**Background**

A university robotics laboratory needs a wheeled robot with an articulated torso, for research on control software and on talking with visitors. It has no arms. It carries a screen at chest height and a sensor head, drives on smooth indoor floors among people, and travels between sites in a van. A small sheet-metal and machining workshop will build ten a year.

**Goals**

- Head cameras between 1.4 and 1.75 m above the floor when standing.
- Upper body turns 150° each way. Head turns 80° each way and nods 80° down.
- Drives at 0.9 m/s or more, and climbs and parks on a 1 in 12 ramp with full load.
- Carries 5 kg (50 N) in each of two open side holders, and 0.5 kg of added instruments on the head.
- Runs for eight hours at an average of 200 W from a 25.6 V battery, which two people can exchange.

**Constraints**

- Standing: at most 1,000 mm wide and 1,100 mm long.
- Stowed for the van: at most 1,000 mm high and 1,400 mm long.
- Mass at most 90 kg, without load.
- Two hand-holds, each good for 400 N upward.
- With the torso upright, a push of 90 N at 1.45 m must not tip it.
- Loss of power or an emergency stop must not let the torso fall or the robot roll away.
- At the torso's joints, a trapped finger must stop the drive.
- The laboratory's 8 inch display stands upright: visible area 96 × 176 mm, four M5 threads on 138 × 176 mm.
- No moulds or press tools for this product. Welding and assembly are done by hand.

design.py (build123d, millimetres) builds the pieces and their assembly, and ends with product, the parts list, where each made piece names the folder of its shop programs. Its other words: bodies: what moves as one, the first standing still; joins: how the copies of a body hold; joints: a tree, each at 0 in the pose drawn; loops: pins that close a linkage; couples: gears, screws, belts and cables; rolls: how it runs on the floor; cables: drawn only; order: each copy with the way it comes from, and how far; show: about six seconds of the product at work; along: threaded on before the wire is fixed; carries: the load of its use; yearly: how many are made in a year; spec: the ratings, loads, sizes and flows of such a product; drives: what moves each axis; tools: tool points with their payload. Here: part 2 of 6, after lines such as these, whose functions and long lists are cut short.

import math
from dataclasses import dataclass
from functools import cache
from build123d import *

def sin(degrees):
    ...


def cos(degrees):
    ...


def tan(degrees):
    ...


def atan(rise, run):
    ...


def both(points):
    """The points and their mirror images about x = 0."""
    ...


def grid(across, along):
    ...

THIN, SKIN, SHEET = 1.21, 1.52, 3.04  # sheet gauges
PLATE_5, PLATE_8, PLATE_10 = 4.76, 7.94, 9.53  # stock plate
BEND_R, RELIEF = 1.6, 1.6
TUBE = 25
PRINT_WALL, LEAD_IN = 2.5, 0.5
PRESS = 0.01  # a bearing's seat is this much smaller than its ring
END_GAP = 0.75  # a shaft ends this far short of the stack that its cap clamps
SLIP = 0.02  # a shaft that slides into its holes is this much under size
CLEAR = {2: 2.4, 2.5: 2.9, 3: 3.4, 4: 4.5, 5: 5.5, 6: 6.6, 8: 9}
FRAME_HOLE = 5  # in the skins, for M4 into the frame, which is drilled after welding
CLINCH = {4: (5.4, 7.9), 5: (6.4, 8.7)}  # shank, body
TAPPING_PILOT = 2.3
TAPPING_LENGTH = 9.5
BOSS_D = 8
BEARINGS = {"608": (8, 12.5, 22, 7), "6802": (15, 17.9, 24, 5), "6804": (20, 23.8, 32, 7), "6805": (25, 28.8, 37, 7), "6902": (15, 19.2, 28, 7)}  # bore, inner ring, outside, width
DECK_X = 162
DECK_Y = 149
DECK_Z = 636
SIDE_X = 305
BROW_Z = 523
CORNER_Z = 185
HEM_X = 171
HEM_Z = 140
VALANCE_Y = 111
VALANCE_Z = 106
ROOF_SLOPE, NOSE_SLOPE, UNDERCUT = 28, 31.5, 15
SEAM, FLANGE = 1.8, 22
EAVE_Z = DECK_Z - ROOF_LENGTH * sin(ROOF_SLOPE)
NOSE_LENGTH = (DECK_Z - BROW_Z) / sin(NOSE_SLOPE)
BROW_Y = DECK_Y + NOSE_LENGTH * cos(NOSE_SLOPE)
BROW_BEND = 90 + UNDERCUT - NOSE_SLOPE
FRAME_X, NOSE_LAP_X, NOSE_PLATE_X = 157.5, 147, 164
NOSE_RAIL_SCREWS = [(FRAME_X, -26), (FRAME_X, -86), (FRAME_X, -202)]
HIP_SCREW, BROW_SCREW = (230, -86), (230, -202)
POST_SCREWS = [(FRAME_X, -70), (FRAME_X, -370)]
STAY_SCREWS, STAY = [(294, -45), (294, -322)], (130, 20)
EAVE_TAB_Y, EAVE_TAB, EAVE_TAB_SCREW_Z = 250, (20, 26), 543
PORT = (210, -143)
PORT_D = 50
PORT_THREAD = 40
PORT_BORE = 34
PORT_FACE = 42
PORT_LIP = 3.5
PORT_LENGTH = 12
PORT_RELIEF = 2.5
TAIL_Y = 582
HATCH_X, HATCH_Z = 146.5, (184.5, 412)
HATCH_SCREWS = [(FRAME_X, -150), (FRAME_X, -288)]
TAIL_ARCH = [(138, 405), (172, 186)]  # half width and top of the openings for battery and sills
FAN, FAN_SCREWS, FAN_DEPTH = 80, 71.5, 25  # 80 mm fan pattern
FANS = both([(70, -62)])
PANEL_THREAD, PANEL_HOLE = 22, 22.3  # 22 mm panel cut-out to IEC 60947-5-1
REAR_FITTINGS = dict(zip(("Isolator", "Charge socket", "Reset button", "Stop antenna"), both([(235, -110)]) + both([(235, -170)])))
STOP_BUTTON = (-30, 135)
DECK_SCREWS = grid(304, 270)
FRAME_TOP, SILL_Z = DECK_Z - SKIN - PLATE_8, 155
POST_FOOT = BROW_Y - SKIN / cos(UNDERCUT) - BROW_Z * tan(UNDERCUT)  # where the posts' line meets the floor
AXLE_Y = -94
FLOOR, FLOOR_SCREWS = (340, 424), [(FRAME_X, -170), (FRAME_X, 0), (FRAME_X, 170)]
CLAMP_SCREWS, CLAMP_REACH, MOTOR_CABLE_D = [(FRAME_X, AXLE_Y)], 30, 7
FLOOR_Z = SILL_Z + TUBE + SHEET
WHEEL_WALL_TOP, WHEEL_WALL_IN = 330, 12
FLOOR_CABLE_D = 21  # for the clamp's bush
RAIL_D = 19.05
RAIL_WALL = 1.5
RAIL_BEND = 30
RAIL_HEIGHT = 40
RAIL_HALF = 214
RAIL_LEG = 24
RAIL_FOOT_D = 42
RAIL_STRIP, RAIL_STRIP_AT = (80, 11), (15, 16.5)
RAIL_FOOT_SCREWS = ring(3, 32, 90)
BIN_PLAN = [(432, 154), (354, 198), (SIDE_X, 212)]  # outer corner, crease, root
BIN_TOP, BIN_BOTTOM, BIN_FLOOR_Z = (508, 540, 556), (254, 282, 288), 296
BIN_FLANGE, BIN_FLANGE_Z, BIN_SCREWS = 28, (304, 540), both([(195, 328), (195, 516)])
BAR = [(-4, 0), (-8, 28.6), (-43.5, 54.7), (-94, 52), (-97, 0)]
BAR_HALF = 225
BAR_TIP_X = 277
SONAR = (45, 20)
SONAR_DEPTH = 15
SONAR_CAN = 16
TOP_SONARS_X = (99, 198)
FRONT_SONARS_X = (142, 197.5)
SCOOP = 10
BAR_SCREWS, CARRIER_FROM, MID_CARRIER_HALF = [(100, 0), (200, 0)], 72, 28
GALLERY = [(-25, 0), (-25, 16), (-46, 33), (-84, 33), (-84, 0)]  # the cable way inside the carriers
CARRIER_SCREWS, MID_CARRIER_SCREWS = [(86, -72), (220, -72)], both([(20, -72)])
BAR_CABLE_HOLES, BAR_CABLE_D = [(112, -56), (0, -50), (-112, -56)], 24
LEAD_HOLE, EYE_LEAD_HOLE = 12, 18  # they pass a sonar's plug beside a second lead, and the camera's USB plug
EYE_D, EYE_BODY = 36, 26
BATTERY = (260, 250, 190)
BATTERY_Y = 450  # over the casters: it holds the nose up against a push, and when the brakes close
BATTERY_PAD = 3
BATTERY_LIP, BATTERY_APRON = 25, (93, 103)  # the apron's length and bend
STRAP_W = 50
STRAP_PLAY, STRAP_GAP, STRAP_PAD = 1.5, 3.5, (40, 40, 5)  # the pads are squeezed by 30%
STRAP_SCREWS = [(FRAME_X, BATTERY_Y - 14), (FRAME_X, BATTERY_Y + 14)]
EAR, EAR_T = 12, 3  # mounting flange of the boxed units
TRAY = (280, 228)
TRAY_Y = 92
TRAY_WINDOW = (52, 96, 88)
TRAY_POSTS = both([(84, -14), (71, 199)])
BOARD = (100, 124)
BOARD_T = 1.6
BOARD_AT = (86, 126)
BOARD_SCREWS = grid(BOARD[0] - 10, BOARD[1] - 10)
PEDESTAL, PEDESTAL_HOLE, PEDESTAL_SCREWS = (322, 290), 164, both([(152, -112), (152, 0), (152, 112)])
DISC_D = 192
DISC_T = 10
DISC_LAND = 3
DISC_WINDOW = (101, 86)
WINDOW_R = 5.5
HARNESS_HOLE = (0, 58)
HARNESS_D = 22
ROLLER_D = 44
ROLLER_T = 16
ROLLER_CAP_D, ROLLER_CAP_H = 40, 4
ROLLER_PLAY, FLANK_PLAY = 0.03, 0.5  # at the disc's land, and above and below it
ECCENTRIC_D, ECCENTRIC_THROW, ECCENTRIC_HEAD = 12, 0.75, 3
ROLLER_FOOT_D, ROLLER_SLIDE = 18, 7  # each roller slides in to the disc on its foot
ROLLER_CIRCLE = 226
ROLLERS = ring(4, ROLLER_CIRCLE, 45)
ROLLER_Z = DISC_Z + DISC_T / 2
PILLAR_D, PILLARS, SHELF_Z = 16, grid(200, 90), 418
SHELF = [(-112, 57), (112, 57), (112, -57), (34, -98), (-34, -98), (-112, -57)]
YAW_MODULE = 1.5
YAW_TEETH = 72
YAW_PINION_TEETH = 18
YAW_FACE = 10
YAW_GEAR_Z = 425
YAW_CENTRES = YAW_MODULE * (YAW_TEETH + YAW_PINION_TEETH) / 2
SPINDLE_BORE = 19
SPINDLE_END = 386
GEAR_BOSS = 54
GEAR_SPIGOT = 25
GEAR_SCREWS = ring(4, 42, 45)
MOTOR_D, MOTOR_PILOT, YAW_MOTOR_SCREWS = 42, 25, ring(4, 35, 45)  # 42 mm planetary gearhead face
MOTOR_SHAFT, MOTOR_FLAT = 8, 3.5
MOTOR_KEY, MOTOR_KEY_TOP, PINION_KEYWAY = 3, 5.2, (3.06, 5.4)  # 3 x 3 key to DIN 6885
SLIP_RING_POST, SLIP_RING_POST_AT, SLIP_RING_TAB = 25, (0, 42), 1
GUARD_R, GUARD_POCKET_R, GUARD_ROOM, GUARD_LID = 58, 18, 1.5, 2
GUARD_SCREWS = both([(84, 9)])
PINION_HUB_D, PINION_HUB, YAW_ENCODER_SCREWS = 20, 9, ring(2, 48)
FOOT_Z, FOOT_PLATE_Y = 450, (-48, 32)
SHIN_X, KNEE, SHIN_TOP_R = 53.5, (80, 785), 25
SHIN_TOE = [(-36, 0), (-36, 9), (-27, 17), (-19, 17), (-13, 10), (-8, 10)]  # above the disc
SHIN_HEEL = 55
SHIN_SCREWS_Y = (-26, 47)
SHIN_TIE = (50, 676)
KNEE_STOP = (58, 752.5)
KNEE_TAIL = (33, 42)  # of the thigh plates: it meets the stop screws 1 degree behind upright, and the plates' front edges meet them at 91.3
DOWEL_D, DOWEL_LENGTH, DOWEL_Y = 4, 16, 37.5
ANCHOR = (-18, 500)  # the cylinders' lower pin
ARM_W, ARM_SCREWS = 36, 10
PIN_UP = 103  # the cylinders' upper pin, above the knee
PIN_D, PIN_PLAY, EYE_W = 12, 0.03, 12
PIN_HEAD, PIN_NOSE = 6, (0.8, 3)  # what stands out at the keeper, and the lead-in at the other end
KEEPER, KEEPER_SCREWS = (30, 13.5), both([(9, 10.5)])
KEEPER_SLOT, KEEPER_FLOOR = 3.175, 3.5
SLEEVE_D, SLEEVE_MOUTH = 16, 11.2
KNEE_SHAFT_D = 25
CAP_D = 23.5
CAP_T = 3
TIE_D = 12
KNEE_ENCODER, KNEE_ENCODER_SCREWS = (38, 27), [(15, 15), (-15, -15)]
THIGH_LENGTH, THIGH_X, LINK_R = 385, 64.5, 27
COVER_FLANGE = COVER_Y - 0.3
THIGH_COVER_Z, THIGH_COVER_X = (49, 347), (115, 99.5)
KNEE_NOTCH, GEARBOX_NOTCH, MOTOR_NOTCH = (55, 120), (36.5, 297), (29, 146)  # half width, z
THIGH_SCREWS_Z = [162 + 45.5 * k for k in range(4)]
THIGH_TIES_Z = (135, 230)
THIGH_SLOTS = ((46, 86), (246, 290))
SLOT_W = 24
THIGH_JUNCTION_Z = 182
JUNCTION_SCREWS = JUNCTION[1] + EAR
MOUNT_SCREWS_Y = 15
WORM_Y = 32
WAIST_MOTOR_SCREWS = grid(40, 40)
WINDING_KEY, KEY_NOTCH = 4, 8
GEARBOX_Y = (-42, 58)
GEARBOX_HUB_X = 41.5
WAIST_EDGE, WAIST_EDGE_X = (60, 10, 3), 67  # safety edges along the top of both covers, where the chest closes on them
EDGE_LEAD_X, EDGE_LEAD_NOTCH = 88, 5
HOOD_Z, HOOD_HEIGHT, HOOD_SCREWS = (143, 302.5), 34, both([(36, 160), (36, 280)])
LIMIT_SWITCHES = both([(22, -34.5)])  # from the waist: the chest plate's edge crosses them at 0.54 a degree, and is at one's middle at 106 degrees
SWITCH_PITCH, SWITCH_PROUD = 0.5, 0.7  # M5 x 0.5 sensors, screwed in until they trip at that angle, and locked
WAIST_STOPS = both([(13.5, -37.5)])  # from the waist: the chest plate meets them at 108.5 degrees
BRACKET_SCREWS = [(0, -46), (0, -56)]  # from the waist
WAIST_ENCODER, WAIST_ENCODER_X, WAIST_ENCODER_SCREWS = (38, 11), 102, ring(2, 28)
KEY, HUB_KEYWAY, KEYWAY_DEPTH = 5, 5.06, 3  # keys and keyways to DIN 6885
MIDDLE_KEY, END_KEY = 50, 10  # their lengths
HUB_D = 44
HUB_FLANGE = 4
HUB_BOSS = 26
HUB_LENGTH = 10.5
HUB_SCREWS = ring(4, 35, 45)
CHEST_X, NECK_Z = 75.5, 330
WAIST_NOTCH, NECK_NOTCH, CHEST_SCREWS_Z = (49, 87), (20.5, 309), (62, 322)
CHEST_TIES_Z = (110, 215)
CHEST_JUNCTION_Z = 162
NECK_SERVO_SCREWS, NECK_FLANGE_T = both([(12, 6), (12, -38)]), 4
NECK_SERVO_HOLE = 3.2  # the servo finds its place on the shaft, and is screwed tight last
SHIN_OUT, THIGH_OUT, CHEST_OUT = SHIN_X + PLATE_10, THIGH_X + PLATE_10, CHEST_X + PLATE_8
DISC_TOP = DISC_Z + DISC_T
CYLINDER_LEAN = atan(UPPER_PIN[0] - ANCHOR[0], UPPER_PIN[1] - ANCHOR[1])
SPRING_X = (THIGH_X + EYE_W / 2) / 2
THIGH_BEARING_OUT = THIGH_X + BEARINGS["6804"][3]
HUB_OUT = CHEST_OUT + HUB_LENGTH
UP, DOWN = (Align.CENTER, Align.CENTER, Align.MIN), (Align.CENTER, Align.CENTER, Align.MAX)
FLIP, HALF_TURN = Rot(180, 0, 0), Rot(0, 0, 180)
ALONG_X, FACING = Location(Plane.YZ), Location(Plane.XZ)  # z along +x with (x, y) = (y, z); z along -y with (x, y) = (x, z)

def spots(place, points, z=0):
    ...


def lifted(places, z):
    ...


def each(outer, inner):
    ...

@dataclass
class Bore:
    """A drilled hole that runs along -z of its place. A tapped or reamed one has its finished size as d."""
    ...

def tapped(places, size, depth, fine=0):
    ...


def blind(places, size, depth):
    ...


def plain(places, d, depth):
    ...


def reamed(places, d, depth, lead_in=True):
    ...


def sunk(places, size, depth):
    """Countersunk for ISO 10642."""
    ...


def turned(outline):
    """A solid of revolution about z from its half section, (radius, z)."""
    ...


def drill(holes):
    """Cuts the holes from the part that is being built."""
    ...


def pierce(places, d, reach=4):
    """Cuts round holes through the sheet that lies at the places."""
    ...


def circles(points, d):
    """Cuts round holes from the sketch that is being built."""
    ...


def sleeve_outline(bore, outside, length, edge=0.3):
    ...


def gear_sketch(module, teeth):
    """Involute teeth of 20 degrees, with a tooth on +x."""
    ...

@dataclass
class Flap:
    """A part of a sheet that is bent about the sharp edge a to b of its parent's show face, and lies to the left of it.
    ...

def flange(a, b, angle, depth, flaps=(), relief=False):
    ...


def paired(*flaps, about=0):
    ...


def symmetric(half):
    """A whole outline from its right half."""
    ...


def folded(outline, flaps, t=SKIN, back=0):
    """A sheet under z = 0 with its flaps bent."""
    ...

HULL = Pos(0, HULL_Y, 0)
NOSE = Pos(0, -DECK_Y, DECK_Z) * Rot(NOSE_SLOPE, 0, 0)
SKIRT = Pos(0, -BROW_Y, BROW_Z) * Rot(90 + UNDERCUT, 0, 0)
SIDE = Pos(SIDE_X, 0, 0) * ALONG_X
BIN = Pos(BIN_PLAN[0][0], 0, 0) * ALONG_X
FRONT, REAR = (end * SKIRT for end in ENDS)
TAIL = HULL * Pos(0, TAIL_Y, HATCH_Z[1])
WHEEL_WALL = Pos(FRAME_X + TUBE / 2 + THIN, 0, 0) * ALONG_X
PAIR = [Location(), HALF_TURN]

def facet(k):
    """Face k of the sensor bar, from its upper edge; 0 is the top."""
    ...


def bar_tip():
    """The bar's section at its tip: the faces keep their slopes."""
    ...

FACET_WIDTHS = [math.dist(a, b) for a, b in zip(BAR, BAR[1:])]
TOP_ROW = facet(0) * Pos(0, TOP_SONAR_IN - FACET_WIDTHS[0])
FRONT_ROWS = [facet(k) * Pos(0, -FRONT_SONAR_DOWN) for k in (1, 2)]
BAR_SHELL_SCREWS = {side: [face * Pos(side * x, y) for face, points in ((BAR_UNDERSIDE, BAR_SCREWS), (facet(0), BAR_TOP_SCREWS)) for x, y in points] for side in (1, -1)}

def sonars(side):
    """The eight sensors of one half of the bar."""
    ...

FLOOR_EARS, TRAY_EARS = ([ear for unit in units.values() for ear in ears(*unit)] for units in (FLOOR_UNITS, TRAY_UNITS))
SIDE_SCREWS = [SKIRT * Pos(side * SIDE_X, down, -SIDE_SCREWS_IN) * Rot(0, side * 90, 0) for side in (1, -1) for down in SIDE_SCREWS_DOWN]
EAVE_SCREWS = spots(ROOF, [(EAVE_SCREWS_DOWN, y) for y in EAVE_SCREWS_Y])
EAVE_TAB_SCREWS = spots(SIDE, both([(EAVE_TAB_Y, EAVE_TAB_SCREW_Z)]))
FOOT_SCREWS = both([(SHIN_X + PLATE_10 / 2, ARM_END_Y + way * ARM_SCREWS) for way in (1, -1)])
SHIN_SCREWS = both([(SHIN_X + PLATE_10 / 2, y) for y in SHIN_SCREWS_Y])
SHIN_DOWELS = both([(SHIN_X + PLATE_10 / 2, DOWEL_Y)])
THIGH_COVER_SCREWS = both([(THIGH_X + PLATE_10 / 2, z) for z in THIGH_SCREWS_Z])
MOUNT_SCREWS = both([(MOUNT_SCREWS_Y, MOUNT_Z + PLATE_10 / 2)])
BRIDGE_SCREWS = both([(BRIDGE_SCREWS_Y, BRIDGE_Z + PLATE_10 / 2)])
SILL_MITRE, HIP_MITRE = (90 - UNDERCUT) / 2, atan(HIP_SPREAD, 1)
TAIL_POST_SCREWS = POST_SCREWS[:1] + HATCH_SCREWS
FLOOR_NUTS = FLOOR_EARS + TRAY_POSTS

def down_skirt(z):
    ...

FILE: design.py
def corner_plate(port):
    with BuildPart() as plate:
        with BuildSketch() as blank:
            Polygon((NOSE_LAP_X, 0), (NOSE_LAP_X, -NOSE_LENGTH), (SIDE_X, -NOSE_LENGTH), (SIDE_X, (EAVE_Z - DECK_Z) / sin(NOSE_SLOPE)), (DECK_X, 0), align=None)
            fillet(blank.vertices(), 1)
            circles([*NOSE_RAIL_SCREWS, HIP_SCREW, BROW_SCREW], FRAME_HOLE)
            if port:
                circles([PORT], PORT_THREAD + 0.4)
        extrude(amount=-SKIN)
    return plate.part


def make_nose_corner():
    return corner_plate(port=True)


def make_tail_corner():
    return corner_plate(port=False)


def skirt_blank():
    top, side = -SKIN / sin(BROW_BEND), SIDE_X - SKIN
    outline = symmetric([(side, top), (side, down_skirt(CORNER_Z)), (HEM_X, down_skirt(HEM_Z))])
    return outline, paired(flange((FRAME_X + 15, top), (side - 5, top), BROW_BEND, FLANGE), flange((side, -6), (side, down_skirt(CORNER_Z) + 2), 90, FLANGE))


def skirt(post_screws):
    with BuildPart() as sheet:
        add(folded(*skirt_blank()))
        pierce(spots(Location(), both(post_screws + STAY_SCREWS)), FRAME_HOLE)
        pierce(each([SKIRT.inverse()], SIDE_SCREWS + spots(NOSE, both([BROW_SCREW]))), CLINCH[4][0])
    return sheet.part


def make_front_skirt():
    with BuildPart() as sheet:
        add(skirt(POST_SCREWS))
        pierce(spots(Location(), both(CARRIER_SCREWS) + MID_CARRIER_SCREWS), CLEAR[3])
        pierce(spots(Location(), BAR_CABLE_HOLES), BAR_CABLE_D)
    return sheet.part


def make_rear_skirt():
    """Stands over the sills, with an arch to the battery's box. The fans blow in through its slots, and the air leaves under the nose"""
    with BuildPart() as sheet:
        add(skirt(TAIL_POST_SCREWS))
        pierce(spots(Location(), REAR_FITTINGS.values()), PANEL_HOLE)
        pierce([Pos(x + a, y + b) for x, y in FANS for a, b in grid(FAN_SCREWS, FAN_SCREWS)], CLEAR[4])
        with BuildSketch():
            for half, top in TAIL_ARCH:
                with Locations((0, down_skirt(top))):
                    RectangleRounded(2 * half, top, 3, align=(Align.CENTER, Align.MAX))
            for x, y in FANS:
                for row in range(-3, 4):
                    with Locations((x, y + 9 * row)):
                        SlotOverall(72 - 3 * row**2, 6)
        extrude(amount=-SKIN, mode=Mode.SUBTRACT)
    return sheet.part


def hatch_blank():
    low, top = HATCH_Z
    edge = lambda z: (TAIL_Y - BROW_Y + (BROW_Z - z) * tan(UNDERCUT) - SKIN / cos(UNDERCUT), top - z)
    lid, bend = edge(top)[0] + 1, edge(top)[0] - 4
    side = [(0, 0), (bend, 0), (bend, 5), edge(top - 5), edge(low), (0, top - low)]
    foot = flange(edge(low + 6), edge(top - 10), -90, FRAME_X + TUBE / 2 - HATCH_X)
    return symmetric([(HATCH_X, 0), (HATCH_X, -lid)]), paired(Flap((HATCH_X, 0), (HATCH_X, -bend), 90, side, (foot,)))


def make_hatch():
    """The battery's box. With it off, the battery is switched off, the lugs and the strap's four screws are undone from above, and it slides out on its tray, still strapped"""
    with BuildPart() as hatch:
        add(folded(*hatch_blank()))
        pierce(spots(TAIL.inverse() * REAR, both(HATCH_SCREWS), SKIN), FRAME_HOLE)
    return hatch.part


def make_hatch_end():
    """Welded in, as the box is too deep to fold from one blank"""
    with BuildPart() as end:
        with BuildSketch():
            with Locations((0, -SKIN - 0.05)):
                RectangleRounded(2 * (HATCH_X - SKIN - 0.05), HATCH_Z[1] - HATCH_Z[0] - SKIN, 2, align=(Align.CENTER, Align.MAX))
        extrude(amount=-SKIN)
    return end.part


def side_wall_blank():
    top, under = EAVE_Z - SKIN / cos(ROOF_SLOPE), (SKIN + 0.3) / sin(NOSE_SLOPE)
    shoulder = DECK_Y + (DECK_Z - top) / tan(NOSE_SLOPE) - under
    drop = under / (1 / tan(NOSE_SLOPE) + tan(UNDERCUT))
    edge = lambda z: (BROW_Y - (BROW_Z - z) * tan(UNDERCUT), z)
    reach = EAVE_TAB_Y - EAVE_TAB[0] / 2 - 3
    return symmetric([(shoulder, top), edge(BROW_Z - drop), edge(CORNER_Z), (VALANCE_Y, VALANCE_Z)]), (flange((-reach, top), (reach, top), 90 - ROOF_SLOPE, FLANGE - 3),)


def make_side_wall():
    with BuildPart() as wall:
        add(folded(*side_wall_blank()))
        pierce(each([SIDE.inverse() * turn for turn in PAIR], SIDE_SCREWS) + each([SIDE.inverse()], EAVE_TAB_SCREWS), FRAME_HOLE)
        pierce(each([SIDE.inverse()], EAVE_SCREWS), CLINCH[4][0])
        pierce(spots(Location(), BIN_SCREWS), CLEAR[5])
    return wall.part


def bin_blank():
    (outer, half), crease, root = BIN_PLAN
    widths = [math.dist(a, b) for a, b in zip(BIN_PLAN, BIN_PLAN[1:])]
    turns = [atan(a[0] - b[0], b[1] - a[1]) for a, b in zip(BIN_PLAN, BIN_PLAN[1:])]

    def panel(k):
        height = BIN_TOP[k] - BIN_BOTTOM[k]
        top, bottom = BIN_TOP[k] - BIN_TOP[k + 1], BIN_TOP[k] - BIN_BOTTOM[k + 1]
        return [(0, 0), (0, 3), (top, widths[k] - 3), (top, widths[k]), (bottom, widths[k]), (bottom, widths[k] - 3), (height, 3), (height, 0)]

    fixing = flange((BIN_TOP[1] - BIN_FLANGE_Z[1], widths[1]), (BIN_TOP[1] - BIN_FLANGE_Z[0], widths[1]), 180 - turns[1], BIN_FLANGE)
    flare = Flap(panel(0)[3], panel(0)[4], turns[1] - turns[0], panel(1), (fixing,))
    return symmetric([(half, BIN_TOP[0]), (half, BIN_BOTTOM[0])]), paired(Flap((half, BIN_TOP[0]), (half, BIN_BOTTOM[0]), turns[0], panel(0), (flare,)))


def make_bin_wall():
    with BuildPart() as wall:
        add(folded(*bin_blank()))
        pierce(spots(BIN.inverse() * SIDE, BIN_SCREWS), CLINCH[5][0])
    return wall.part


def make_bin_floor():
    with BuildPart() as floor:
        with BuildSketch() as blank:
            Polygon(*((x - SIDE_X, -y) for x, y in BIN_PLAN[::-1]), *((x - SIDE_X, y) for x, y in BIN_PLAN), align=None)
            offset(amount=-SKIN - 0.05, kind=Kind.INTERSECTION)
            fillet(blank.vertices(), 2)
        extrude(amount=-SKIN)
    return floor.part


def make_handrail():
    with BuildPart() as rail:
        with BuildLine(Plane.YZ) as path:
            FilletPolyline((-RAIL_HALF, -RAIL_LEG), (-RAIL_HALF, RAIL_HEIGHT), (RAIL_HALF, RAIL_HEIGHT), (RAIL_HALF, -RAIL_LEG), radius=RAIL_BEND)
        with BuildSketch(Plane.XY.offset(-RAIL_LEG)):
            with Locations((0, -RAIL_HALF)):
                Circle(RAIL_D / 2)
                Circle(RAIL_D / 2 - RAIL_WALL, mode=Mode.SUBTRACT)
        sweep(path=path.line)
    return rail.part


def make_rail_foot():
    """Its strip lies along the edge between roof and nose."""
    with BuildPart() as foot:
        with BuildSketch():
            Circle(RAIL_FOOT_D / 2)
            with Locations(Rot(0, 0, HIP_MITRE) * Pos(*RAIL_STRIP_AT)):
                RectangleRounded(*RAIL_STRIP, 2)
            circles([(0, 0)], RAIL_D + 0.2)
            circles(RAIL_FOOT_SCREWS, CLEAR[4])
        extrude(amount=-SHEET)
    return foot.part


PORT_RING = [(PORT_BORE / 2, -PORT_LENGTH), (PORT_THREAD / 2 - 1, -PORT_LENGTH), (PORT_THREAD / 2, 1 - PORT_LENGTH), (PORT_THREAD / 2, -PORT_RELIEF), (PORT_THREAD / 2 - 1.1, -PORT_RELIEF),
             (PORT_THREAD / 2 - 1.1, 0), (PORT_D / 2, 0), (PORT_D / 2, PORT_LIP - 1.5), (PORT_D / 2 - 1.5, PORT_LIP), (PORT_FACE / 2, PORT_LIP), (PORT_FACE / 2, 2), (PORT_BORE / 2, 2)]


def make_port_ring():
    """Threaded M40 x 1.5 for a cable gland's lock nut."""
    return turned(PORT_RING)


# ================================================================ the sensor bar
def bar_blank():
    bends = [atan(b[1] - c[1], b[0] - c[0]) - atan(a[1] - b[1], a[0] - b[0]) for a, b, c in zip(BAR, BAR[1:], BAR[2:])]
    top, upper, lower, bottom = FACET_WIDTHS
    under = flange((0, lower), (2 * BAR_HALF, lower), bends[2], bottom - 0.5)
    return symmetric([(BAR_HALF, 0), (BAR_HALF, -upper)]), (flange((-BAR_HALF, 0), (BAR_HALF, 0), bends[0], top - 0.5), flange((BAR_HALF, -upper), (-BAR_HALF, -upper), bends[1], lower, (under,)))


def make_bar_shell():
    local = facet(1).inverse()
    with BuildPart() as shell:
        add(folded(*bar_blank(), THIN))
        windows = [(TOP_ROW, x, SONAR[0], SONAR_CAN + 1) for x in (0, *TOP_SONARS_X, *(-x for x in TOP_SONARS_X))]
        for side in (1, -1):
            windows += [(row, side * (FRONT_SONARS_X[0] - SCOOP / 2), SONAR[0] + SCOOP, SONAR[1] + 1) for row in FRONT_ROWS]
            windows += [(row, side * FRONT_SONARS_X[1], SONAR[0], SONAR[1] + 1) for row in FRONT_ROWS]
        for row, x, width, height in windows:
            with BuildSketch(Plane(local * row * Pos(x, 0))):
                RectangleRounded(width, height, 1)
            extrude(amount=2, both=True, mode=Mode.SUBTRACT)
        pierce([local * FRONT_ROWS[1]], EYE_BODY + 0.4)
        pierce(each([local], BAR_SHELL_SCREWS[1] + BAR_SHELL_SCREWS[-1]), CLEAR[3])
    return shell.part


def carrier(start, end, screws):
    """A length of the bar's printed core, with the cable way along its back."""
    with BuildPart() as core:
        with BuildSketch(Plane.YZ.offset(start)) as section:
            Polygon((BAR[0][0], -10), *BAR, (BAR[-1][0], -10), align=None)
            offset(amount=-THIN - 0.04, kind=Kind.INTERSECTION)
            fillet(section.vertices().filter_by(lambda v: v.Y > 20), BEND_R)
            Rectangle(300, 20, align=(Align.CENTER, Align.MAX), mode=Mode.SUBTRACT)
            Polygon(*GALLERY, align=None, mode=Mode.SUBTRACT)
        extrude(amount=end - start)
        with Locations(*screws):
            Cylinder(BOSS_D / 2, GALLERY[2][1] + 1, align=UP)
            Cylinder(TAPPING_PILOT / 2, TAPPING_LENGTH + 1, align=UP, mode=Mode.SUBTRACT)
    return core.part


def sonar_pockets(places):
    with Locations(*places):
        Box(SONAR[0] + 0.6, SONAR[1] + 0.6, 2 * SONAR_DEPTH, mode=Mode.SUBTRACT)
        Cylinder(LEAD_HOLE / 2, SONAR_DEPTH + 16, align=DOWN, mode=Mode.SUBTRACT)


@cache
def make_bar_carrier_left():
    """Holds eight sensors, and forms the bar's tapering end."""
    with BuildPart() as core:
        add(carrier(CARRIER_FROM, BAR_HALF + 0.2, CARRIER_SCREWS))
        for x, section in ((BAR_HALF + 0.2, BAR), (BAR_TIP_X, bar_tip())):
            with BuildSketch(Plane.YZ.offset(x)):
                Polygon(*section, align=None)
        loft(ruled=True)
        with Locations((BAR_HALF, -58, 0)):
            Box(19, 32, 16, align=(Align.MIN, Align.CENTER, Align.MIN), mode=Mode.SUBTRACT)
        sonar_pockets(sonars(1))
        for row in FRONT_ROWS:
            with BuildSketch(Plane(row * Pos(FRONT_SONARS_X[0] - SONAR[0] / 2, 0) * FACING)):
                Polygon((-SCOOP - 1, 0), (1, -SCOOP - 2), (1, 0), align=None)
            extrude(amount=SONAR[1] / 2 + 0.3, both=True, mode=Mode.SUBTRACT)
        with Locations(*BAR_SHELL_SCREWS[1]):
            Cylinder(TAPPING_PILOT / 2, TAPPING_LENGTH + 1, align=DOWN, mode=Mode.SUBTRACT)
    return core.part


def make_bar_carrier_right():
    return mirror(make_bar_carrier_left(), Plane.YZ)


def make_bar_carrier_middle():
    with BuildPart() as core:
        add(carrier(-MID_CARRIER_HALF, MID_CARRIER_HALF, MID_CARRIER_SCREWS))
        sonar_pockets([TOP_ROW])
        with Locations(FRONT_ROWS[1]):
            Cylinder(EYE_BODY / 2 + 0.15, SONAR_DEPTH, align=DOWN, mode=Mode.SUBTRACT)
            Cylinder(EYE_LEAD_HOLE / 2, SONAR_DEPTH + 10, align=DOWN, mode=Mode.SUBTRACT)
    return core.part


# ================================================================ floor, battery and electronics
BOARD_POSTS = [(BOARD_AT[0] + x, BOARD_AT[1] + y) for x, y in BOARD_SCREWS]
TRAY_HOLES = tapped(spots(Location(), BOARD_POSTS), 3, SHEET)


def make_floor():
    with BuildPart() as floor:
        with BuildSketch():
            RectangleRounded(*FLOOR, 6)
            circles(both(FLOOR_SCREWS + CLAMP_SCREWS), CLEAR[5])
            circles(FLOOR_NUTS, CLINCH[4][0])
            circles(both([(FRAME_X - CLAMP_REACH, AXLE_Y)]), FLOOR_CABLE_D)
        extrude(amount=-SHEET)
    return floor.part


def wheel_wall_blank():
    edge = lambda z: (POST_FOOT + z * tan(UNDERCUT) - WHEEL_WALL_IN, z)
    half = FLOOR[1] / 2 - 6
    return symmetric([edge(WHEEL_WALL_TOP), edge(FLOOR_Z)]), (flange((half, FLOOR_Z), (-half, FLOOR_Z), 90, TUBE + THIN),)


def make_wheel_wall():
    """Keeps what the tyre throws up out of the electronics."""
    with BuildPart() as wall:
        add(folded(*wheel_wall_blank(), THIN))
        pierce(spots(WHEEL_WALL.inverse(), FLOOR_SCREWS + [(x, way * y) for x, y in CLAMP_SCREWS for way in (1, -1)], FLOOR_Z), CLEAR[5])
    return wall.part


def make_electronics_tray():
    with BuildPart() as tray:
        with BuildSketch():
            with Locations((0, TRAY_Y)):
                RectangleRounded(*TRAY, 6)
            with Locations((0, TRAY_WINDOW[2])):
                RectangleRounded(*TRAY_WINDOW[:2], 10, mode=Mode.SUBTRACT)
            circles(TRAY_POSTS, CLEAR[4])
            circles(TRAY_EARS, CLINCH[4][0])
        extrude(amount=-SHEET)
        drill(TRAY_HOLES)
    return tray.part


def make_control_board():
    with BuildPart() as board:
        with BuildSketch():
            Rectangle(*BOARD)
            circles(BOARD_SCREWS, 3.2)
        extrude(amount=BOARD_T)
    return board.part


def battery_tray_blank():
    x, y, ear = BATTERY[0] / 2, BATTERY[1] / 2 + BEND_R + 0.2, BATTERY[1] / 2 - 8
    apron = flange((0, BATTERY_LIP), (2 * x, BATTERY_LIP), BATTERY_APRON[1], BATTERY_APRON[0])
    lips = flange((-x, y), (x, y), -90, BATTERY_LIP), flange((x, -y), (-x, -y), -90, BATTERY_LIP, (apron,))
    return symmetric([(x, y), (x, ear), (FLOOR[0] / 2, ear), (FLOOR[0] / 2, -ear), (x, -ear), (x, -y)]), lips


def make_battery_tray():
    """Slides on the sills, and lies on the casters' cross tube; its apron closes the gap to the floor."""
    with BuildPart() as tray:
        add(folded(*battery_tray_blank()))
        pierce(spots(Pos(0, -BATTERY_Y), both(STRAP_SCREWS)), CLEAR[5])
    return tray.part


def make_battery_pad():
    with BuildPart() as pad:
        with BuildSketch():
            RectangleRounded(BATTERY[0] - 4, BATTERY[1] - 4, 6)
        extrude(amount=-BATTERY_PAD)
    return pad.part


STRAP_LEG = BATTERY_PAD + BATTERY[2] + STRAP_GAP


def strap_blank():
    x, y = BATTERY[0] / 2 + STRAP_PLAY + SKIN, STRAP_W / 2
    foot = flange((0, STRAP_LEG), (STRAP_W, STRAP_LEG), -90, FLOOR[0] / 2 - x)
    return symmetric([(x, y), (x, -y)]), paired(flange((x, y), (x, -y), 90, STRAP_LEG, (foot,)))


def make_battery_strap():
    with BuildPart() as strap:
        add(folded(*strap_blank()))
        pierce(spots(Pos(0, -BATTERY_Y), both(STRAP_SCREWS), -STRAP_LEG), CLEAR[5])
    return strap.part


# ================================================================ the turntable
TOP = Location()
ROLLER_SPOKES = [Pos(x, y) * Rot(0, 0, atan(y, x)) for x, y in ROLLERS]
PEDESTAL_HOLES = sunk(spots(HULL, PEDESTAL_SCREWS), 5, PLATE_8) + sunk(spots(TOP, PILLARS), 6, PLATE_8) + reamed([at * Pos(0, ECCENTRIC_THROW) * FLIP for at in lifted(ROLLER_SPOKES, -PLATE_8)], ECCENTRIC_D, PLATE_8)
PEDESTAL_HOLES += tapped(spots(HULL, DECK_SCREWS), 4, PLATE_8)


def make_pedestal():
    """Ties the frame's top and carries the whole torso. Each roller is set against the disc by an eccentric bush in it, then clamped"""
    with BuildPart() as plate:
        with BuildSketch():
            with Locations(HULL):
                RectangleRounded(*PEDESTAL, 5)
            circles([(0, 0)], PEDESTAL_HOLE)
            circles([STOP_BUTTON], 42)
        extrude(amount=-PLATE_8)
        drill(PEDESTAL_HOLES)
    return plate.part


@dataclass
class Rod:
    """A round spacer along z with a tapped hole in each end."""
    d: float
    length: float
    thread: float
    depth: float

    @property
    def holes(self):
        return blind([Pos(0, 0, self.length), FLIP], self.thread, self.depth)


def rod(sizes):
    with BuildPart() as part:
        Cylinder(sizes.d / 2, sizes.length, align=UP)
        chamfer(part.edges().filter_by(GeomType.CIRCLE), LEAD_IN)
        drill(sizes.holes)
    return part.part


PILLAR, SHIN_TIE_ROD, THIGH_TIE_ROD, CHEST_TIE_ROD = Rod(PILLAR_D, FRAME_TOP - SHELF_Z, 6, 15), Rod(10, 2 * SHIN_X, 5, 13), Rod(TIE_D, 2 * THIGH_X, 5, 13), Rod(TIE_D, 2 * CHEST_X, 5, 14)


def make_pillar():
    return rod(PILLAR)


def seat_outline(d, depth, lip, thickness):
    """A bearing's seat with its lead-in and shoulder, as a cutter from z = 0 down."""
    r = (d - PRESS) / 2
    return [(0, 0), (r + LEAD_IN, 0), (r, -LEAD_IN), (r, -depth), (lip / 2, -depth), (lip / 2, -thickness), (0, -thickness)]


SHELF_SEAT, MOTOR_SEAT = (*BEARINGS["6805"][2:], 33), MOTOR_PILOT + SLIP
SHELF_HOLES = (plain(spots(TOP, PILLARS), CLEAR[6], PLATE_10) + sunk(spots(Pos(0, -YAW_CENTRES), YAW_MOTOR_SCREWS), 4, PLATE_10)
               + tapped(spots(TOP, YAW_ENCODER_SCREWS), 3, PLATE_10) + tapped(each(PAIR, spots(TOP, GUARD_SCREWS)) + [Pos(*SLIP_RING_POST_AT)], 4, PLATE_10))


def make_shelf():
    """Carries the spindle's bearing and the turntable's motor"""
    with BuildPart() as shelf:
        with BuildSketch() as blank:
            Polygon(*SHELF, align=None)
            fillet(blank.vertices(), 10)
            circles([(0, -YAW_CENTRES)], MOTOR_SEAT)
        extrude(amount=-PLATE_10)
        add(turned(seat_outline(*SHELF_SEAT, PLATE_10)), mode=Mode.SUBTRACT)
        drill(SHELF_HOLES)
    return shelf.part


V_APEX = (DISC_D + DISC_LAND) / 2
ROLLER_ROOT = ROLLER_CIRCLE - DISC_D - 2 * ROLLER_PLAY
GROOVE_APEX = ROLLER_ROOT / 2 - DISC_LAND / 2 - FLANK_PLAY
ROLLER_BEARING = BEARINGS["608"]
ROLLER_SEAT, ROLLER_SEAT_TOP = (ROLLER_BEARING[2] - PRESS) / 2, ROLLER_BEARING[3] / 2
ROLLER_CAP_TOP = ROLLER_T / 2 + ROLLER_CAP_H
ROLLER = [(ROLLER_SEAT + LEAD_IN, -ROLLER_T / 2), (ROLLER_D / 2, -ROLLER_T / 2), (ROLLER_D / 2, GROOVE_APEX - ROLLER_D / 2), (ROLLER_ROOT / 2, GROOVE_APEX - ROLLER_ROOT / 2),
          (ROLLER_ROOT / 2, ROLLER_ROOT / 2 - GROOVE_APEX), (ROLLER_D / 2, ROLLER_D / 2 - GROOVE_APEX), (ROLLER_D / 2, ROLLER_T / 2), (9, ROLLER_T / 2), (9, ROLLER_SEAT_TOP),
          (ROLLER_SEAT, ROLLER_SEAT_TOP), (ROLLER_SEAT, LEAD_IN - ROLLER_T / 2)]
ROLLER_LIFT = ROLLER_Z - ROLLER_SEAT_TOP - DECK_Z + SKIN
ROLLER_SPACER = [(4.05, 0), (ROLLER_FOOT_D / 2 - 0.3, 0), (ROLLER_FOOT_D / 2, 0.3), (ROLLER_FOOT_D / 2, 3), (6, 3), (6, ROLLER_LIFT - 0.3), (5.7, ROLLER_LIFT), (4.05, ROLLER_LIFT)]
ROLLER_CAP = [(4.05, ROLLER_SEAT_TOP), (6, ROLLER_SEAT_TOP), (6, ROLLER_T / 2 + 0.5), (ROLLER_CAP_D / 2, ROLLER_T / 2 + 0.5), (ROLLER_CAP_D / 2, ROLLER_T / 2 + 1.5), (8.5, ROLLER_CAP_TOP), (4.05, ROLLER_CAP_TOP)]


def make_roller():
    return turned(ROLLER)


def make_roller_spacer():
    return turned(ROLLER_SPACER)


def make_roller_cap():
    return turned(ROLLER_CAP)


DISC = [(0, 0), (V_APEX - DISC_T / 2, 0), (DISC_D / 2, (DISC_T - DISC_LAND) / 2), (DISC_D / 2, (DISC_T + DISC_LAND) / 2), (V_APEX - DISC_T / 2, DISC_T), (0, DISC_T)]
DISC_HOLES = plain(spots(Pos(0, 0, DISC_T), SHIN_SCREWS), CLEAR[5], DISC_T) + reamed([Pos(x, y) * FLIP for x, y in SHIN_DOWELS], DOWEL_D - SLIP, DISC_T)
ARM_AT_DISC, DISC_SLOT = ANCHOR[0] + (ROLLER_Z - ANCHOR[1]) * tan(CYLINDER_LEAN), (2 * SHIN_OUT + 2, ARM_W + 10)


def disc_openings():
    with BuildSketch() as openings:
        RectangleRounded(*DISC_WINDOW, WINDOW_R)
        with Locations((0, ARM_AT_DISC)):
            RectangleRounded(*DISC_SLOT, WINDOW_R)
        with Locations(HARNESS_HOLE):
            Circle(HARNESS_D / 2)
    return openings.sketch


def make_disc():
    """The rollers touch only the land of its rim, and fix its centre; their flanks keep it from lifting. The cylinders swing in its window."""
    with BuildPart() as disc:
        add(turned(DISC))
        extrude(disc_openings(), amount=DISC_T, mode=Mode.SUBTRACT)
        drill(DISC_HOLES)
    return disc.part


GEAR_TOP = FOOT_Z - PLATE_10 - YAW_GEAR_Z
YAW_GEAR_HOLES = plain(spots(Pos(0, 0, GEAR_TOP), GEAR_SCREWS), CLEAR[5], GEAR_TOP)

def yaw_gear_blank(tip):
    journal, shoulder = (BEARINGS["6805"][0] - SLIP) / 2, BEARINGS["6805"][1] / 2 - 0.15
    end, seat = SPINDLE_END - YAW_GEAR_Z, SHELF_Z - YAW_GEAR_Z
    return [(SPINDLE_BORE / 2, end), (journal - 1, end), (journal, end + 1), (journal, seat), (shoulder, seat), (shoulder, 0), (tip, 0), (tip, YAW_FACE), (GEAR_BOSS / 2, YAW_FACE),
            (GEAR_BOSS / 2, GEAR_TOP), (GEAR_SPIGOT / 2 - SLIP, GEAR_TOP), (GEAR_SPIGOT / 2 - SLIP, GEAR_TOP + 4), (GEAR_SPIGOT / 2 - 1, GEAR_TOP + 5), (SPINDLE_BORE / 2, GEAR_TOP + 5)]


def make_yaw_gear():
    """Gear and hollow spindle in one. Its shoulder stands on the bearing, which sets the turret's height and, with the rollers, its axis"""
    with BuildPart() as gear:
        extrude(gear_sketch(YAW_MODULE, YAW_TEETH), amount=YAW_FACE)
        Cylinder(GEAR_BOSS / 2, 3 * YAW_FACE, mode=Mode.SUBTRACT)
        add(turned(yaw_gear_blank(GEAR_BOSS / 2 + 5)))
        drill(YAW_GEAR_HOLES)
    return gear.part


YAW_PINION_HOLES = tapped([Pos(PINION_HUB_D / 2, 0, -PINION_HUB / 2) * ALONG_X], 4, (PINION_HUB_D - MOTOR_SHAFT) / 2 + 0.5)


def make_yaw_pinion():
    with BuildPart() as pinion:
        extrude(gear_sketch(YAW_MODULE, YAW_PINION_TEETH), amount=YAW_FACE)
        Cylinder(PINION_HUB_D / 2, PINION_HUB, align=DOWN)
        Cylinder(MOTOR_SHAFT / 2, 40, mode=Mode.SUBTRACT)
        Box(PINION_KEYWAY[1], PINION_KEYWAY[0], 40, align=(Align.MIN, Align.CENTER, Align.CENTER), mode=Mode.SUBTRACT)
        drill(YAW_PINION_HOLES)
    return pinion.part


def gear_guard(pinion):
    """Half a cover over the turntable's gears, on the shelf"""
    inside = YAW_GEAR_Z + YAW_FACE + GUARD_ROOM - SHELF_Z
    with BuildPart() as guard:
        for wall, height, mode in ((PRINT_WALL, inside + GUARD_LID, Mode.ADD), (0, inside, Mode.SUBTRACT)):
            with BuildSketch():
                Circle(GUARD_R + wall)
                if pinion:
                    with Locations((0, YAW_CENTRES / 2)):
                        SlotCenterToCenter(YAW_CENTRES, 2 * (GUARD_POCKET_R + wall), rotation=90)
            extrude(amount=height, mode=mode)
        with BuildSketch():
            x, y = GUARD_SCREWS[0]
            RectangleRounded(2 * x + 12, 4 * y, 3)
            circles([(0, 0)], 2 * GUARD_R + 1)
            circles(GUARD_SCREWS, CLEAR[4])
        extrude(amount=EAR_T)
        Cylinder(GEAR_BOSS / 2 + GUARD_ROOM, 3 * inside, mode=Mode.SUBTRACT)
        split(bisect_by=Plane((0, 0.2, 0), z_dir=(0, 1, 0)))
    return guard.part


def make_front_gear_guard():
    return gear_guard(pinion=True)


def make_rear_gear_guard():
    return gear_guard(pinion=False)


FOOT_HOLES = sunk([Pos(x, y, -PLATE_10) * FLIP for x, y in FOOT_SCREWS], 5, PLATE_10) + tapped(spots(TOP, GEAR_SCREWS), 5, PLATE_10) + reamed([TOP], GEAR_SPIGOT, PLATE_10)


def make_foot_plate():
    """Joins the shins' lower ends to the gear"""
    with BuildPart() as plate:
        with BuildSketch() as blank:
            front, back = FOOT_PLATE_Y
            Polygon(*symmetric([(22, back), (SHIN_OUT + 4, -8), (SHIN_OUT + 4, front)]), align=None)
            fillet(blank.vertices(), 5)
        extrude(amount=-PLATE_10)
        drill(FOOT_HOLES)
    return plate.part


# ================================================================ shins and knee
SHIN_FACE_HOLES = plain([Pos(*SHIN_TIE)], CLEAR[5], PLATE_10) + tapped([Pos(*KNEE_STOP)], 6, PLATE_10) + reamed([Pos(*ANCHOR)], PIN_D, PLATE_10) + reamed([Pos(*KNEE)], BEARINGS["6804"][0], PLATE_10)
SHIN_FACE_HOLES += tapped(spots(Pos(*ANCHOR) * Rot(0, 0, -CYLINDER_LEAN), KEEPER_SCREWS), 4, PLATE_10)
SHIN_EDGE_HOLES = blind([Pos(y, z, -PLATE_10 / 2) * Rot(90, 0, 0) for y, z in [*((y, DISC_TOP) for y in SHIN_SCREWS_Y), *((y, FOOT_Z) for x, y in FOOT_SCREWS if x > 0)]], 5, 10)
SHIN_EDGE_HOLES += [Bore(Pos(DOWEL_Y, DISC_TOP, -PLATE_10 / 2) * Rot(90, 0, 0), DOWEL_D + SLIP, DOWEL_LENGTH - DISC_T + 2, "blind ream")]


def make_shin():
    """Stands on the disc with toe and heel; its arm reaches down to the cylinders' pin."""
    arm = lambda way, z: (ANCHOR[0] + (z - ANCHOR[1]) * tan(CYLINDER_LEAN) + way * ARM_W / 2, z)
    toe = [(y, DISC_TOP + z) for y, z in SHIN_TOE]

    def touch(point, way):
        angle = atan(point[1] - KNEE[1], point[0] - KNEE[0]) + way * math.degrees(math.acos(SHIN_TOP_R / math.dist(point, KNEE)))
        return (KNEE[0] + SHIN_TOP_R * cos(angle), KNEE[1] + SHIN_TOP_R * sin(angle))

    with BuildPart() as shin:
        with BuildSketch():
            with BuildLine():
                heel = (SHIN_HEEL, DISC_TOP)
                Polyline(touch(heel, 1), heel, arm(1, DISC_TOP), arm(1, FOOT_Z), arm(-1, FOOT_Z), arm(-1, DISC_TOP), *toe, touch(toe[-1], -1))
                ThreePointArc(touch(toe[-1], -1), (KNEE[0], KNEE[1] + SHIN_TOP_R), touch(heel, 1))
            make_face()
        extrude(amount=-PLATE_10)
        drill(SHIN_FACE_HOLES + SHIN_EDGE_HOLES)
    return shin.part


def make_shin_tie():
    return rod(SHIN_TIE_ROD)


def shaft_outline(steps):
    """A shaft that is alike at both ends, from (radius, z) of its upper half; the end has a lead-in."""
    r, z = steps[-1]
    half = [*steps[:-1], (r, z - LEAD_IN), (r - LEAD_IN, z), (0, z)]
    return [*((r, -z) for r, z in half[::-1]), *half]


KNEE_SHAFT_HALF, KNEE_JOURNAL = THIGH_BEARING_OUT - END_GAP, (BEARINGS["6804"][0] - SLIP) / 2
KNEE_SHAFT = shaft_outline([(KNEE_SHAFT_D / 2, SHIN_X), (KNEE_JOURNAL, SHIN_X), (KNEE_JOURNAL, KNEE_SHAFT_HALF)])
KNEE_SHAFT_HOLES = blind([Pos(0, 0, KNEE_SHAFT_HALF), FLIP * Pos(0, 0, KNEE_SHAFT_HALF)], 6, 15)
KNEE_SHIM, END_CAP = sleeve_outline(20.1, CAP_D, THIGH_X - SHIN_OUT, 0.2), sleeve_outline(CLEAR[6], CAP_D, CAP_T)


def make_knee_shaft():
    with BuildPart() as shaft:
        add(turned(KNEE_SHAFT))
        drill(KNEE_SHAFT_HOLES)
    return shaft.part


def make_knee_shim():
    return turned(KNEE_SHIM)


def make_end_cap():
    return turned(END_CAP)


def pin_outline(grip):
    r, (step, length) = (PIN_D - PIN_PLAY) / 2, PIN_NOSE
    return [(0, -grip - length), (r - step, -grip - length), (r, -grip), (r, grip + PIN_HEAD - LEAD_IN), (r - LEAD_IN, grip + PIN_HEAD), (0, grip + PIN_HEAD)]


def strut_pin(grip):
    """Its keeper holds it still in the links, so that only the struts' bushed eyes turn on it."""
    with BuildPart() as pin:
        add(turned(pin_outline(grip)))
        with Locations((0, KEEPER_FLOOR, grip + SHEET / 2)):
            Box(PIN_D, PIN_D, KEEPER_SLOT, align=(Align.CENTER, Align.MIN, Align.CENTER), mode=Mode.SUBTRACT)
    return pin.part


def make_lower_pin():
    return strut_pin(SHIN_OUT)


def make_upper_pin():
    """Goes in unloaded, with the thigh on its back stop and the gas springs' rods screwed into their eyes; the rods are then screwed out until the springs are 4.5 in, and locked."""
    return strut_pin(THIGH_OUT)


def make_pin_keeper():
    with BuildPart() as keeper:
        with BuildSketch():
            with Locations((0, KEEPER_FLOOR + 0.05)):
                RectangleRounded(*KEEPER, 2, align=(Align.CENTER, Align.MIN))
            circles(KEEPER_SCREWS, CLEAR[4])
        extrude(amount=-SHEET)
    return keeper.part


LONG_SLEEVE, SHORT_SLEEVE = (sleeve_outline(PIN_D + 0.1, SLEEVE_D, x - SPRING_X - EYE_W / 2 - 0.25) for x in (THIGH_X, SHIN_X))


def clip_on_sleeve(outline):
    """Snaps on to the pin between the eyes, once the pin is in."""
    with BuildPart() as sleeve:
        add(turned(outline))
        Box(SLEEVE_D, SLEEVE_MOUTH, outline[-1][1], align=(Align.MIN, Align.CENTER, Align.MIN), mode=Mode.SUBTRACT)
    return sleeve.part


def make_long_sleeve():
    return clip_on_sleeve(LONG_SLEEVE)


def make_short_sleeve():
    return clip_on_sleeve(SHORT_SLEEVE)


# ================================================================ thigh and waist
def pair_at(z, apart):
    return [(0, z - apart / 2), (0, z + apart / 2)]


def edge_holes(heights, t):
    """Threads for the covers' screws in both edges of a link's plate."""
    return blind([Pos(way * LINK_R, z, -t / 2) * Rot(0, way * 90, 0) for z in heights for way in (1, -1)], 3, 8)


def slots(spans):
    for low, high in spans:
        with Locations((0, (low + high) / 2)):
            SlotOverall(high - low, SLOT_W, rotation=90, mode=Mode.SUBTRACT)


AT_WAIST = Pos(0, THIGH_LENGTH)
THIGH_SEATS = {0: (*BEARINGS["6804"][2:], 28), THIGH_LENGTH: (*BEARINGS["6902"][2:], 24)}
THIGH_FACE_HOLES = (reamed([Pos(0, PIN_UP)], PIN_D, PLATE_10) + tapped(spots(Pos(0, PIN_UP), KEEPER_SCREWS), 4, PLATE_10)
                    + plain(spots(TOP, [(0, z) for z in THIGH_TIES_Z] + MOUNT_SCREWS), CLEAR[5], PLATE_10)
                    + tapped(spots(TOP, both(KNEE_ENCODER_SCREWS) + pair_at(THIGH_JUNCTION_Z, JUNCTION_SCREWS)) + spots(AT_WAIST, BRACKET_SCREWS), 3, PLATE_10)
                    + tapped(spots(AT_WAIST, WAIST_STOPS), 5, PLATE_10) + tapped(spots(AT_WAIST, LIMIT_SWITCHES), 5, PLATE_10, SWITCH_PITCH))
THIGH_EDGE_HOLES = edge_holes(THIGH_SCREWS_Z, PLATE_10)


def make_thigh_plate():
    """Its face at z = 0 looks inward, and takes the bearings."""
    with BuildPart() as plate:
        with BuildSketch():
            with Locations((0, THIGH_LENGTH / 2)):
                SlotCenterToCenter(THIGH_LENGTH, 2 * LINK_R, rotation=90)
            RectangleRounded(*KNEE_TAIL, 4, align=(Align.CENTER, Align.MAX))
            slots(THIGH_SLOTS)
        extrude(amount=-PLATE_10)
        for z, seat in THIGH_SEATS.items():
            add(Pos(0, z) * turned(seat_outline(*seat, PLATE_10)), mode=Mode.SUBTRACT)
        drill(THIGH_FACE_HOLES + THIGH_EDGE_HOLES)
    return plate.part


def make_thigh_tie():
    return rod(THIGH_TIE_ROD)


def end_holes(half, apart):
    """Threads in both ends of a cross plate."""
    return blind([Pos(side * half, way * apart, -PLATE_10 / 2) * Rot(0, side * 90, 0) for side in (1, -1) for way in (1, -1)], 5, 14)


MOUNT_HOLES = end_holes(THIGH_X, MOUNT_SCREWS_Y) + plain(spots(Pos(0, WORM_Y), WAIST_MOTOR_SCREWS), CLEAR[4], PLATE_10)
MOUNT_CABLE_HOLES = both([(45, 0)])


def make_gearbox_mount():
    """Lies between gearbox and motor, and takes their torque into the thigh."""
    with BuildPart() as mount:
        with BuildSketch() as blank:
            Polygon(*symmetric([(34, GEARBOX_Y[1]), (34, LINK_R - 1), (THIGH_X, LINK_R - 1), (THIGH_X, 1 - LINK_R)]), align=None)
            fillet(blank.vertices().filter_by(lambda v: abs(v.X) < 40), 2)
            circles([(0, WORM_Y)], MOTOR_PILOT + 0.3)
            circles(MOUNT_CABLE_HOLES, 16)
        extrude(amount=-PLATE_10)
        drill(MOUNT_HOLES)
    return mount.part


WAIST_SHAFT_D, WAIST_SHAFT_HALF = BEARINGS["6902"][0], HUB_OUT - END_GAP
WAIST_SHAFT = shaft_outline([((WAIST_SHAFT_D - SLIP) / 2, WAIST_SHAFT_HALF)])
WAIST_SHAFT_HOLES = blind([Pos(0, 0, WAIST_SHAFT_HALF), FLIP * Pos(0, 0, WAIST_SHAFT_HALF)], 6, 15)
KEYWAYS = [(-(MIDDLE_KEY - KEY) / 2, (MIDDLE_KEY - KEY) / 2), (CHEST_OUT, HUB_OUT + KEY), (-HUB_OUT - KEY, -CHEST_OUT)]
KEY_FLOOR, KEY_ROOF = WAIST_SHAFT_D / 2 - KEYWAY_DEPTH, WAIST_SHAFT_D / 2 + 2.3
WAIST_SLEEVE, WAIST_SPACER = (sleeve_outline(WAIST_SHAFT_D + 0.1, 19, length) for length in (THIGH_X - GEARBOX_HUB_X, CHEST_X - THIGH_BEARING_OUT))


def make_waist_shaft():
    with BuildPart() as shaft:
        add(turned(WAIST_SHAFT))
        with BuildSketch(Plane.YZ.offset(KEY_FLOOR)):
            for low, high in KEYWAYS:
                with Locations((0, (low + high) / 2)):
                    SlotCenterToCenter(high - low, KEY, rotation=90)
        extrude(amount=KEY, mode=Mode.SUBTRACT)
        drill(WAIST_SHAFT_HOLES)
    return shaft.part


def make_waist_sleeve():
    return turned(WAIST_SLEEVE)


def make_waist_spacer():
    return turned(WAIST_SPACER)


WAIST_HUB = [(WAIST_SHAFT_D / 2, LEAD_IN), (WAIST_SHAFT_D / 2 + LEAD_IN, 0), (HUB_D / 2, 0), (HUB_D / 2, HUB_FLANGE - LEAD_IN), (HUB_D / 2 - LEAD_IN, HUB_FLANGE), (HUB_BOSS / 2, HUB_FLANGE), (HUB_BOSS / 2, HUB_LENGTH - LEAD_IN),
             (HUB_BOSS / 2 - LEAD_IN, HUB_LENGTH), (WAIST_SHAFT_D / 2, HUB_LENGTH)]
HUB_HOLES = plain(spots(TOP, HUB_SCREWS, HUB_FLANGE), CLEAR[4], HUB_FLANGE)


def make_waist_hub():
    with BuildPart() as hub:
        add(turned(WAIST_HUB))
        Box(KEY_ROOF, HUB_KEYWAY, HUB_LENGTH, align=(Align.MIN, Align.CENTER, Align.MIN), mode=Mode.SUBTRACT)
        drill(HUB_HOLES)
    return hub.part


def make_encoder_bracket():
    """Reaches from the thigh round the chest's plate to the end of the waist shaft."""
    reach, arm = WAIST_ENCODER_X - THIGH_OUT, (-39, -32.5)
    with BuildPart() as bracket:
        with BuildSketch(Plane.XY.offset(reach)):
            Circle(WAIST_ENCODER[0] / 2)
            Rectangle(16, -arm[0], align=(Align.CENTER, Align.MAX))
            circles([(0, 0)], 14)
            circles(WAIST_ENCODER_SCREWS, CLEAR[3])
        extrude(amount=-3)
        with Locations((0, arm[1])):
            Box(16, arm[1] - arm[0], reach, align=(Align.CENTER, Align.MAX, Align.MIN))
            Box(16, 29, 4, align=(Align.CENTER, Align.MAX, Align.MIN))
        pierce(spots(TOP, BRACKET_SCREWS), CLEAR[3], 5)
    return bracket.part


def thigh_cover_blank(rear):
    (low, high), (wide, narrow) = THIGH_COVER_Z, THIGH_COVER_X
    motor = [MOTOR_NOTCH, (MOTOR_NOTCH[0], GEARBOX_NOTCH[1])] if rear else []
    outline = symmetric([*motor, GEARBOX_NOTCH, (GEARBOX_NOTCH[0], high), (narrow, high), (wide, low), (KNEE_NOTCH[0], low), KNEE_NOTCH])
    taper = (wide - narrow) / (high - low)
    return outline, paired(flange((narrow + 3.2 * taper, high - 3.2), (wide - 0.3 * taper, low + 0.3), 90, COVER_FLANGE), flange((GEARBOX_NOTCH[0], high), (THIGH_X - 3.5, high), 90, 14))


COVER_FLAT_TOP = THIGH_COVER_Z[1] - BEND_R - SKIN
WAIST_EDGE_Z = COVER_FLAT_TOP - WAIST_EDGE[1] / 2


def thigh_cover(rear):
    """The notches in its top edge take the safety edges' leads."""
    with BuildPart() as cover:
        add(folded(*thigh_cover_blank(rear)))
        pierce(spots(TOP, THIGH_COVER_SCREWS + HOOD_SCREWS * rear), CLEAR[3])
        with BuildSketch():
            with Locations(*both([(EDGE_LEAD_X, COVER_FLAT_TOP)])):
                SlotCenterToCenter(WAIST_EDGE[1], EDGE_LEAD_NOTCH, rotation=90)
        extrude(amount=-SKIN, mode=Mode.SUBTRACT)
    return cover.part


def make_thigh_front_cover():
    return thigh_cover(rear=False)


def make_thigh_rear_cover():
    return thigh_cover(rear=True)


def make_motor_hood():
    """Covers the waist motor where it stands out of the thigh's back; the notch under it lets the winding key in"""
    half, (low, high) = MOTOR_NOTCH[0] + PRINT_WALL, HOOD_Z
    with BuildPart() as hood:
        with Locations((0, low)):
            Box(2 * half, high - low, HOOD_HEIGHT, align=(Align.CENTER, Align.MIN, Align.MIN))
        chamfer(hood.edges().group_by(Axis.Z)[-1].sort_by(Axis.Y)[:3], 3)
        with Locations((0, low + PRINT_WALL)):
            Box(2 * MOTOR_NOTCH[0], high - low, HOOD_HEIGHT - PRINT_WALL - 1, align=(Align.CENTER, Align.MIN, Align.MIN), mode=Mode.SUBTRACT)
        with Locations((0, low)):
            Box(KEY_NOTCH, 3 * PRINT_WALL, KEY_NOTCH, align=UP, mode=Mode.SUBTRACT)
        with Locations(*HOOD_SCREWS):
            Box(11, BOSS_D + 2, 12, align=UP)
            Cylinder(TAPPING_PILOT / 2, TAPPING_LENGTH, align=UP, mode=Mode.SUBTRACT)
    return hood.part


# ================================================================ chest
AT_NECK = Pos(0, NECK_Z)
CHEST_PLATE_HOLES = (reamed([TOP], WAIST_SHAFT_D, PLATE_8) + tapped(spots(TOP, HUB_SCREWS), 4, PLATE_8) + plain(spots(TOP, [(0, z) for z in CHEST_TIES_Z] + BRIDGE_SCREWS), CLEAR[5], PLATE_8)
                     + tapped(spots(TOP, pair_at(CHEST_JUNCTION_Z, JUNCTION_SCREWS)), 3, PLATE_8) + plain(spots(AT_NECK, NECK_SERVO_SCREWS), NECK_SERVO_HOLE, PLATE_8) + edge_holes(CHEST_SCREWS_Z, PLATE_8))
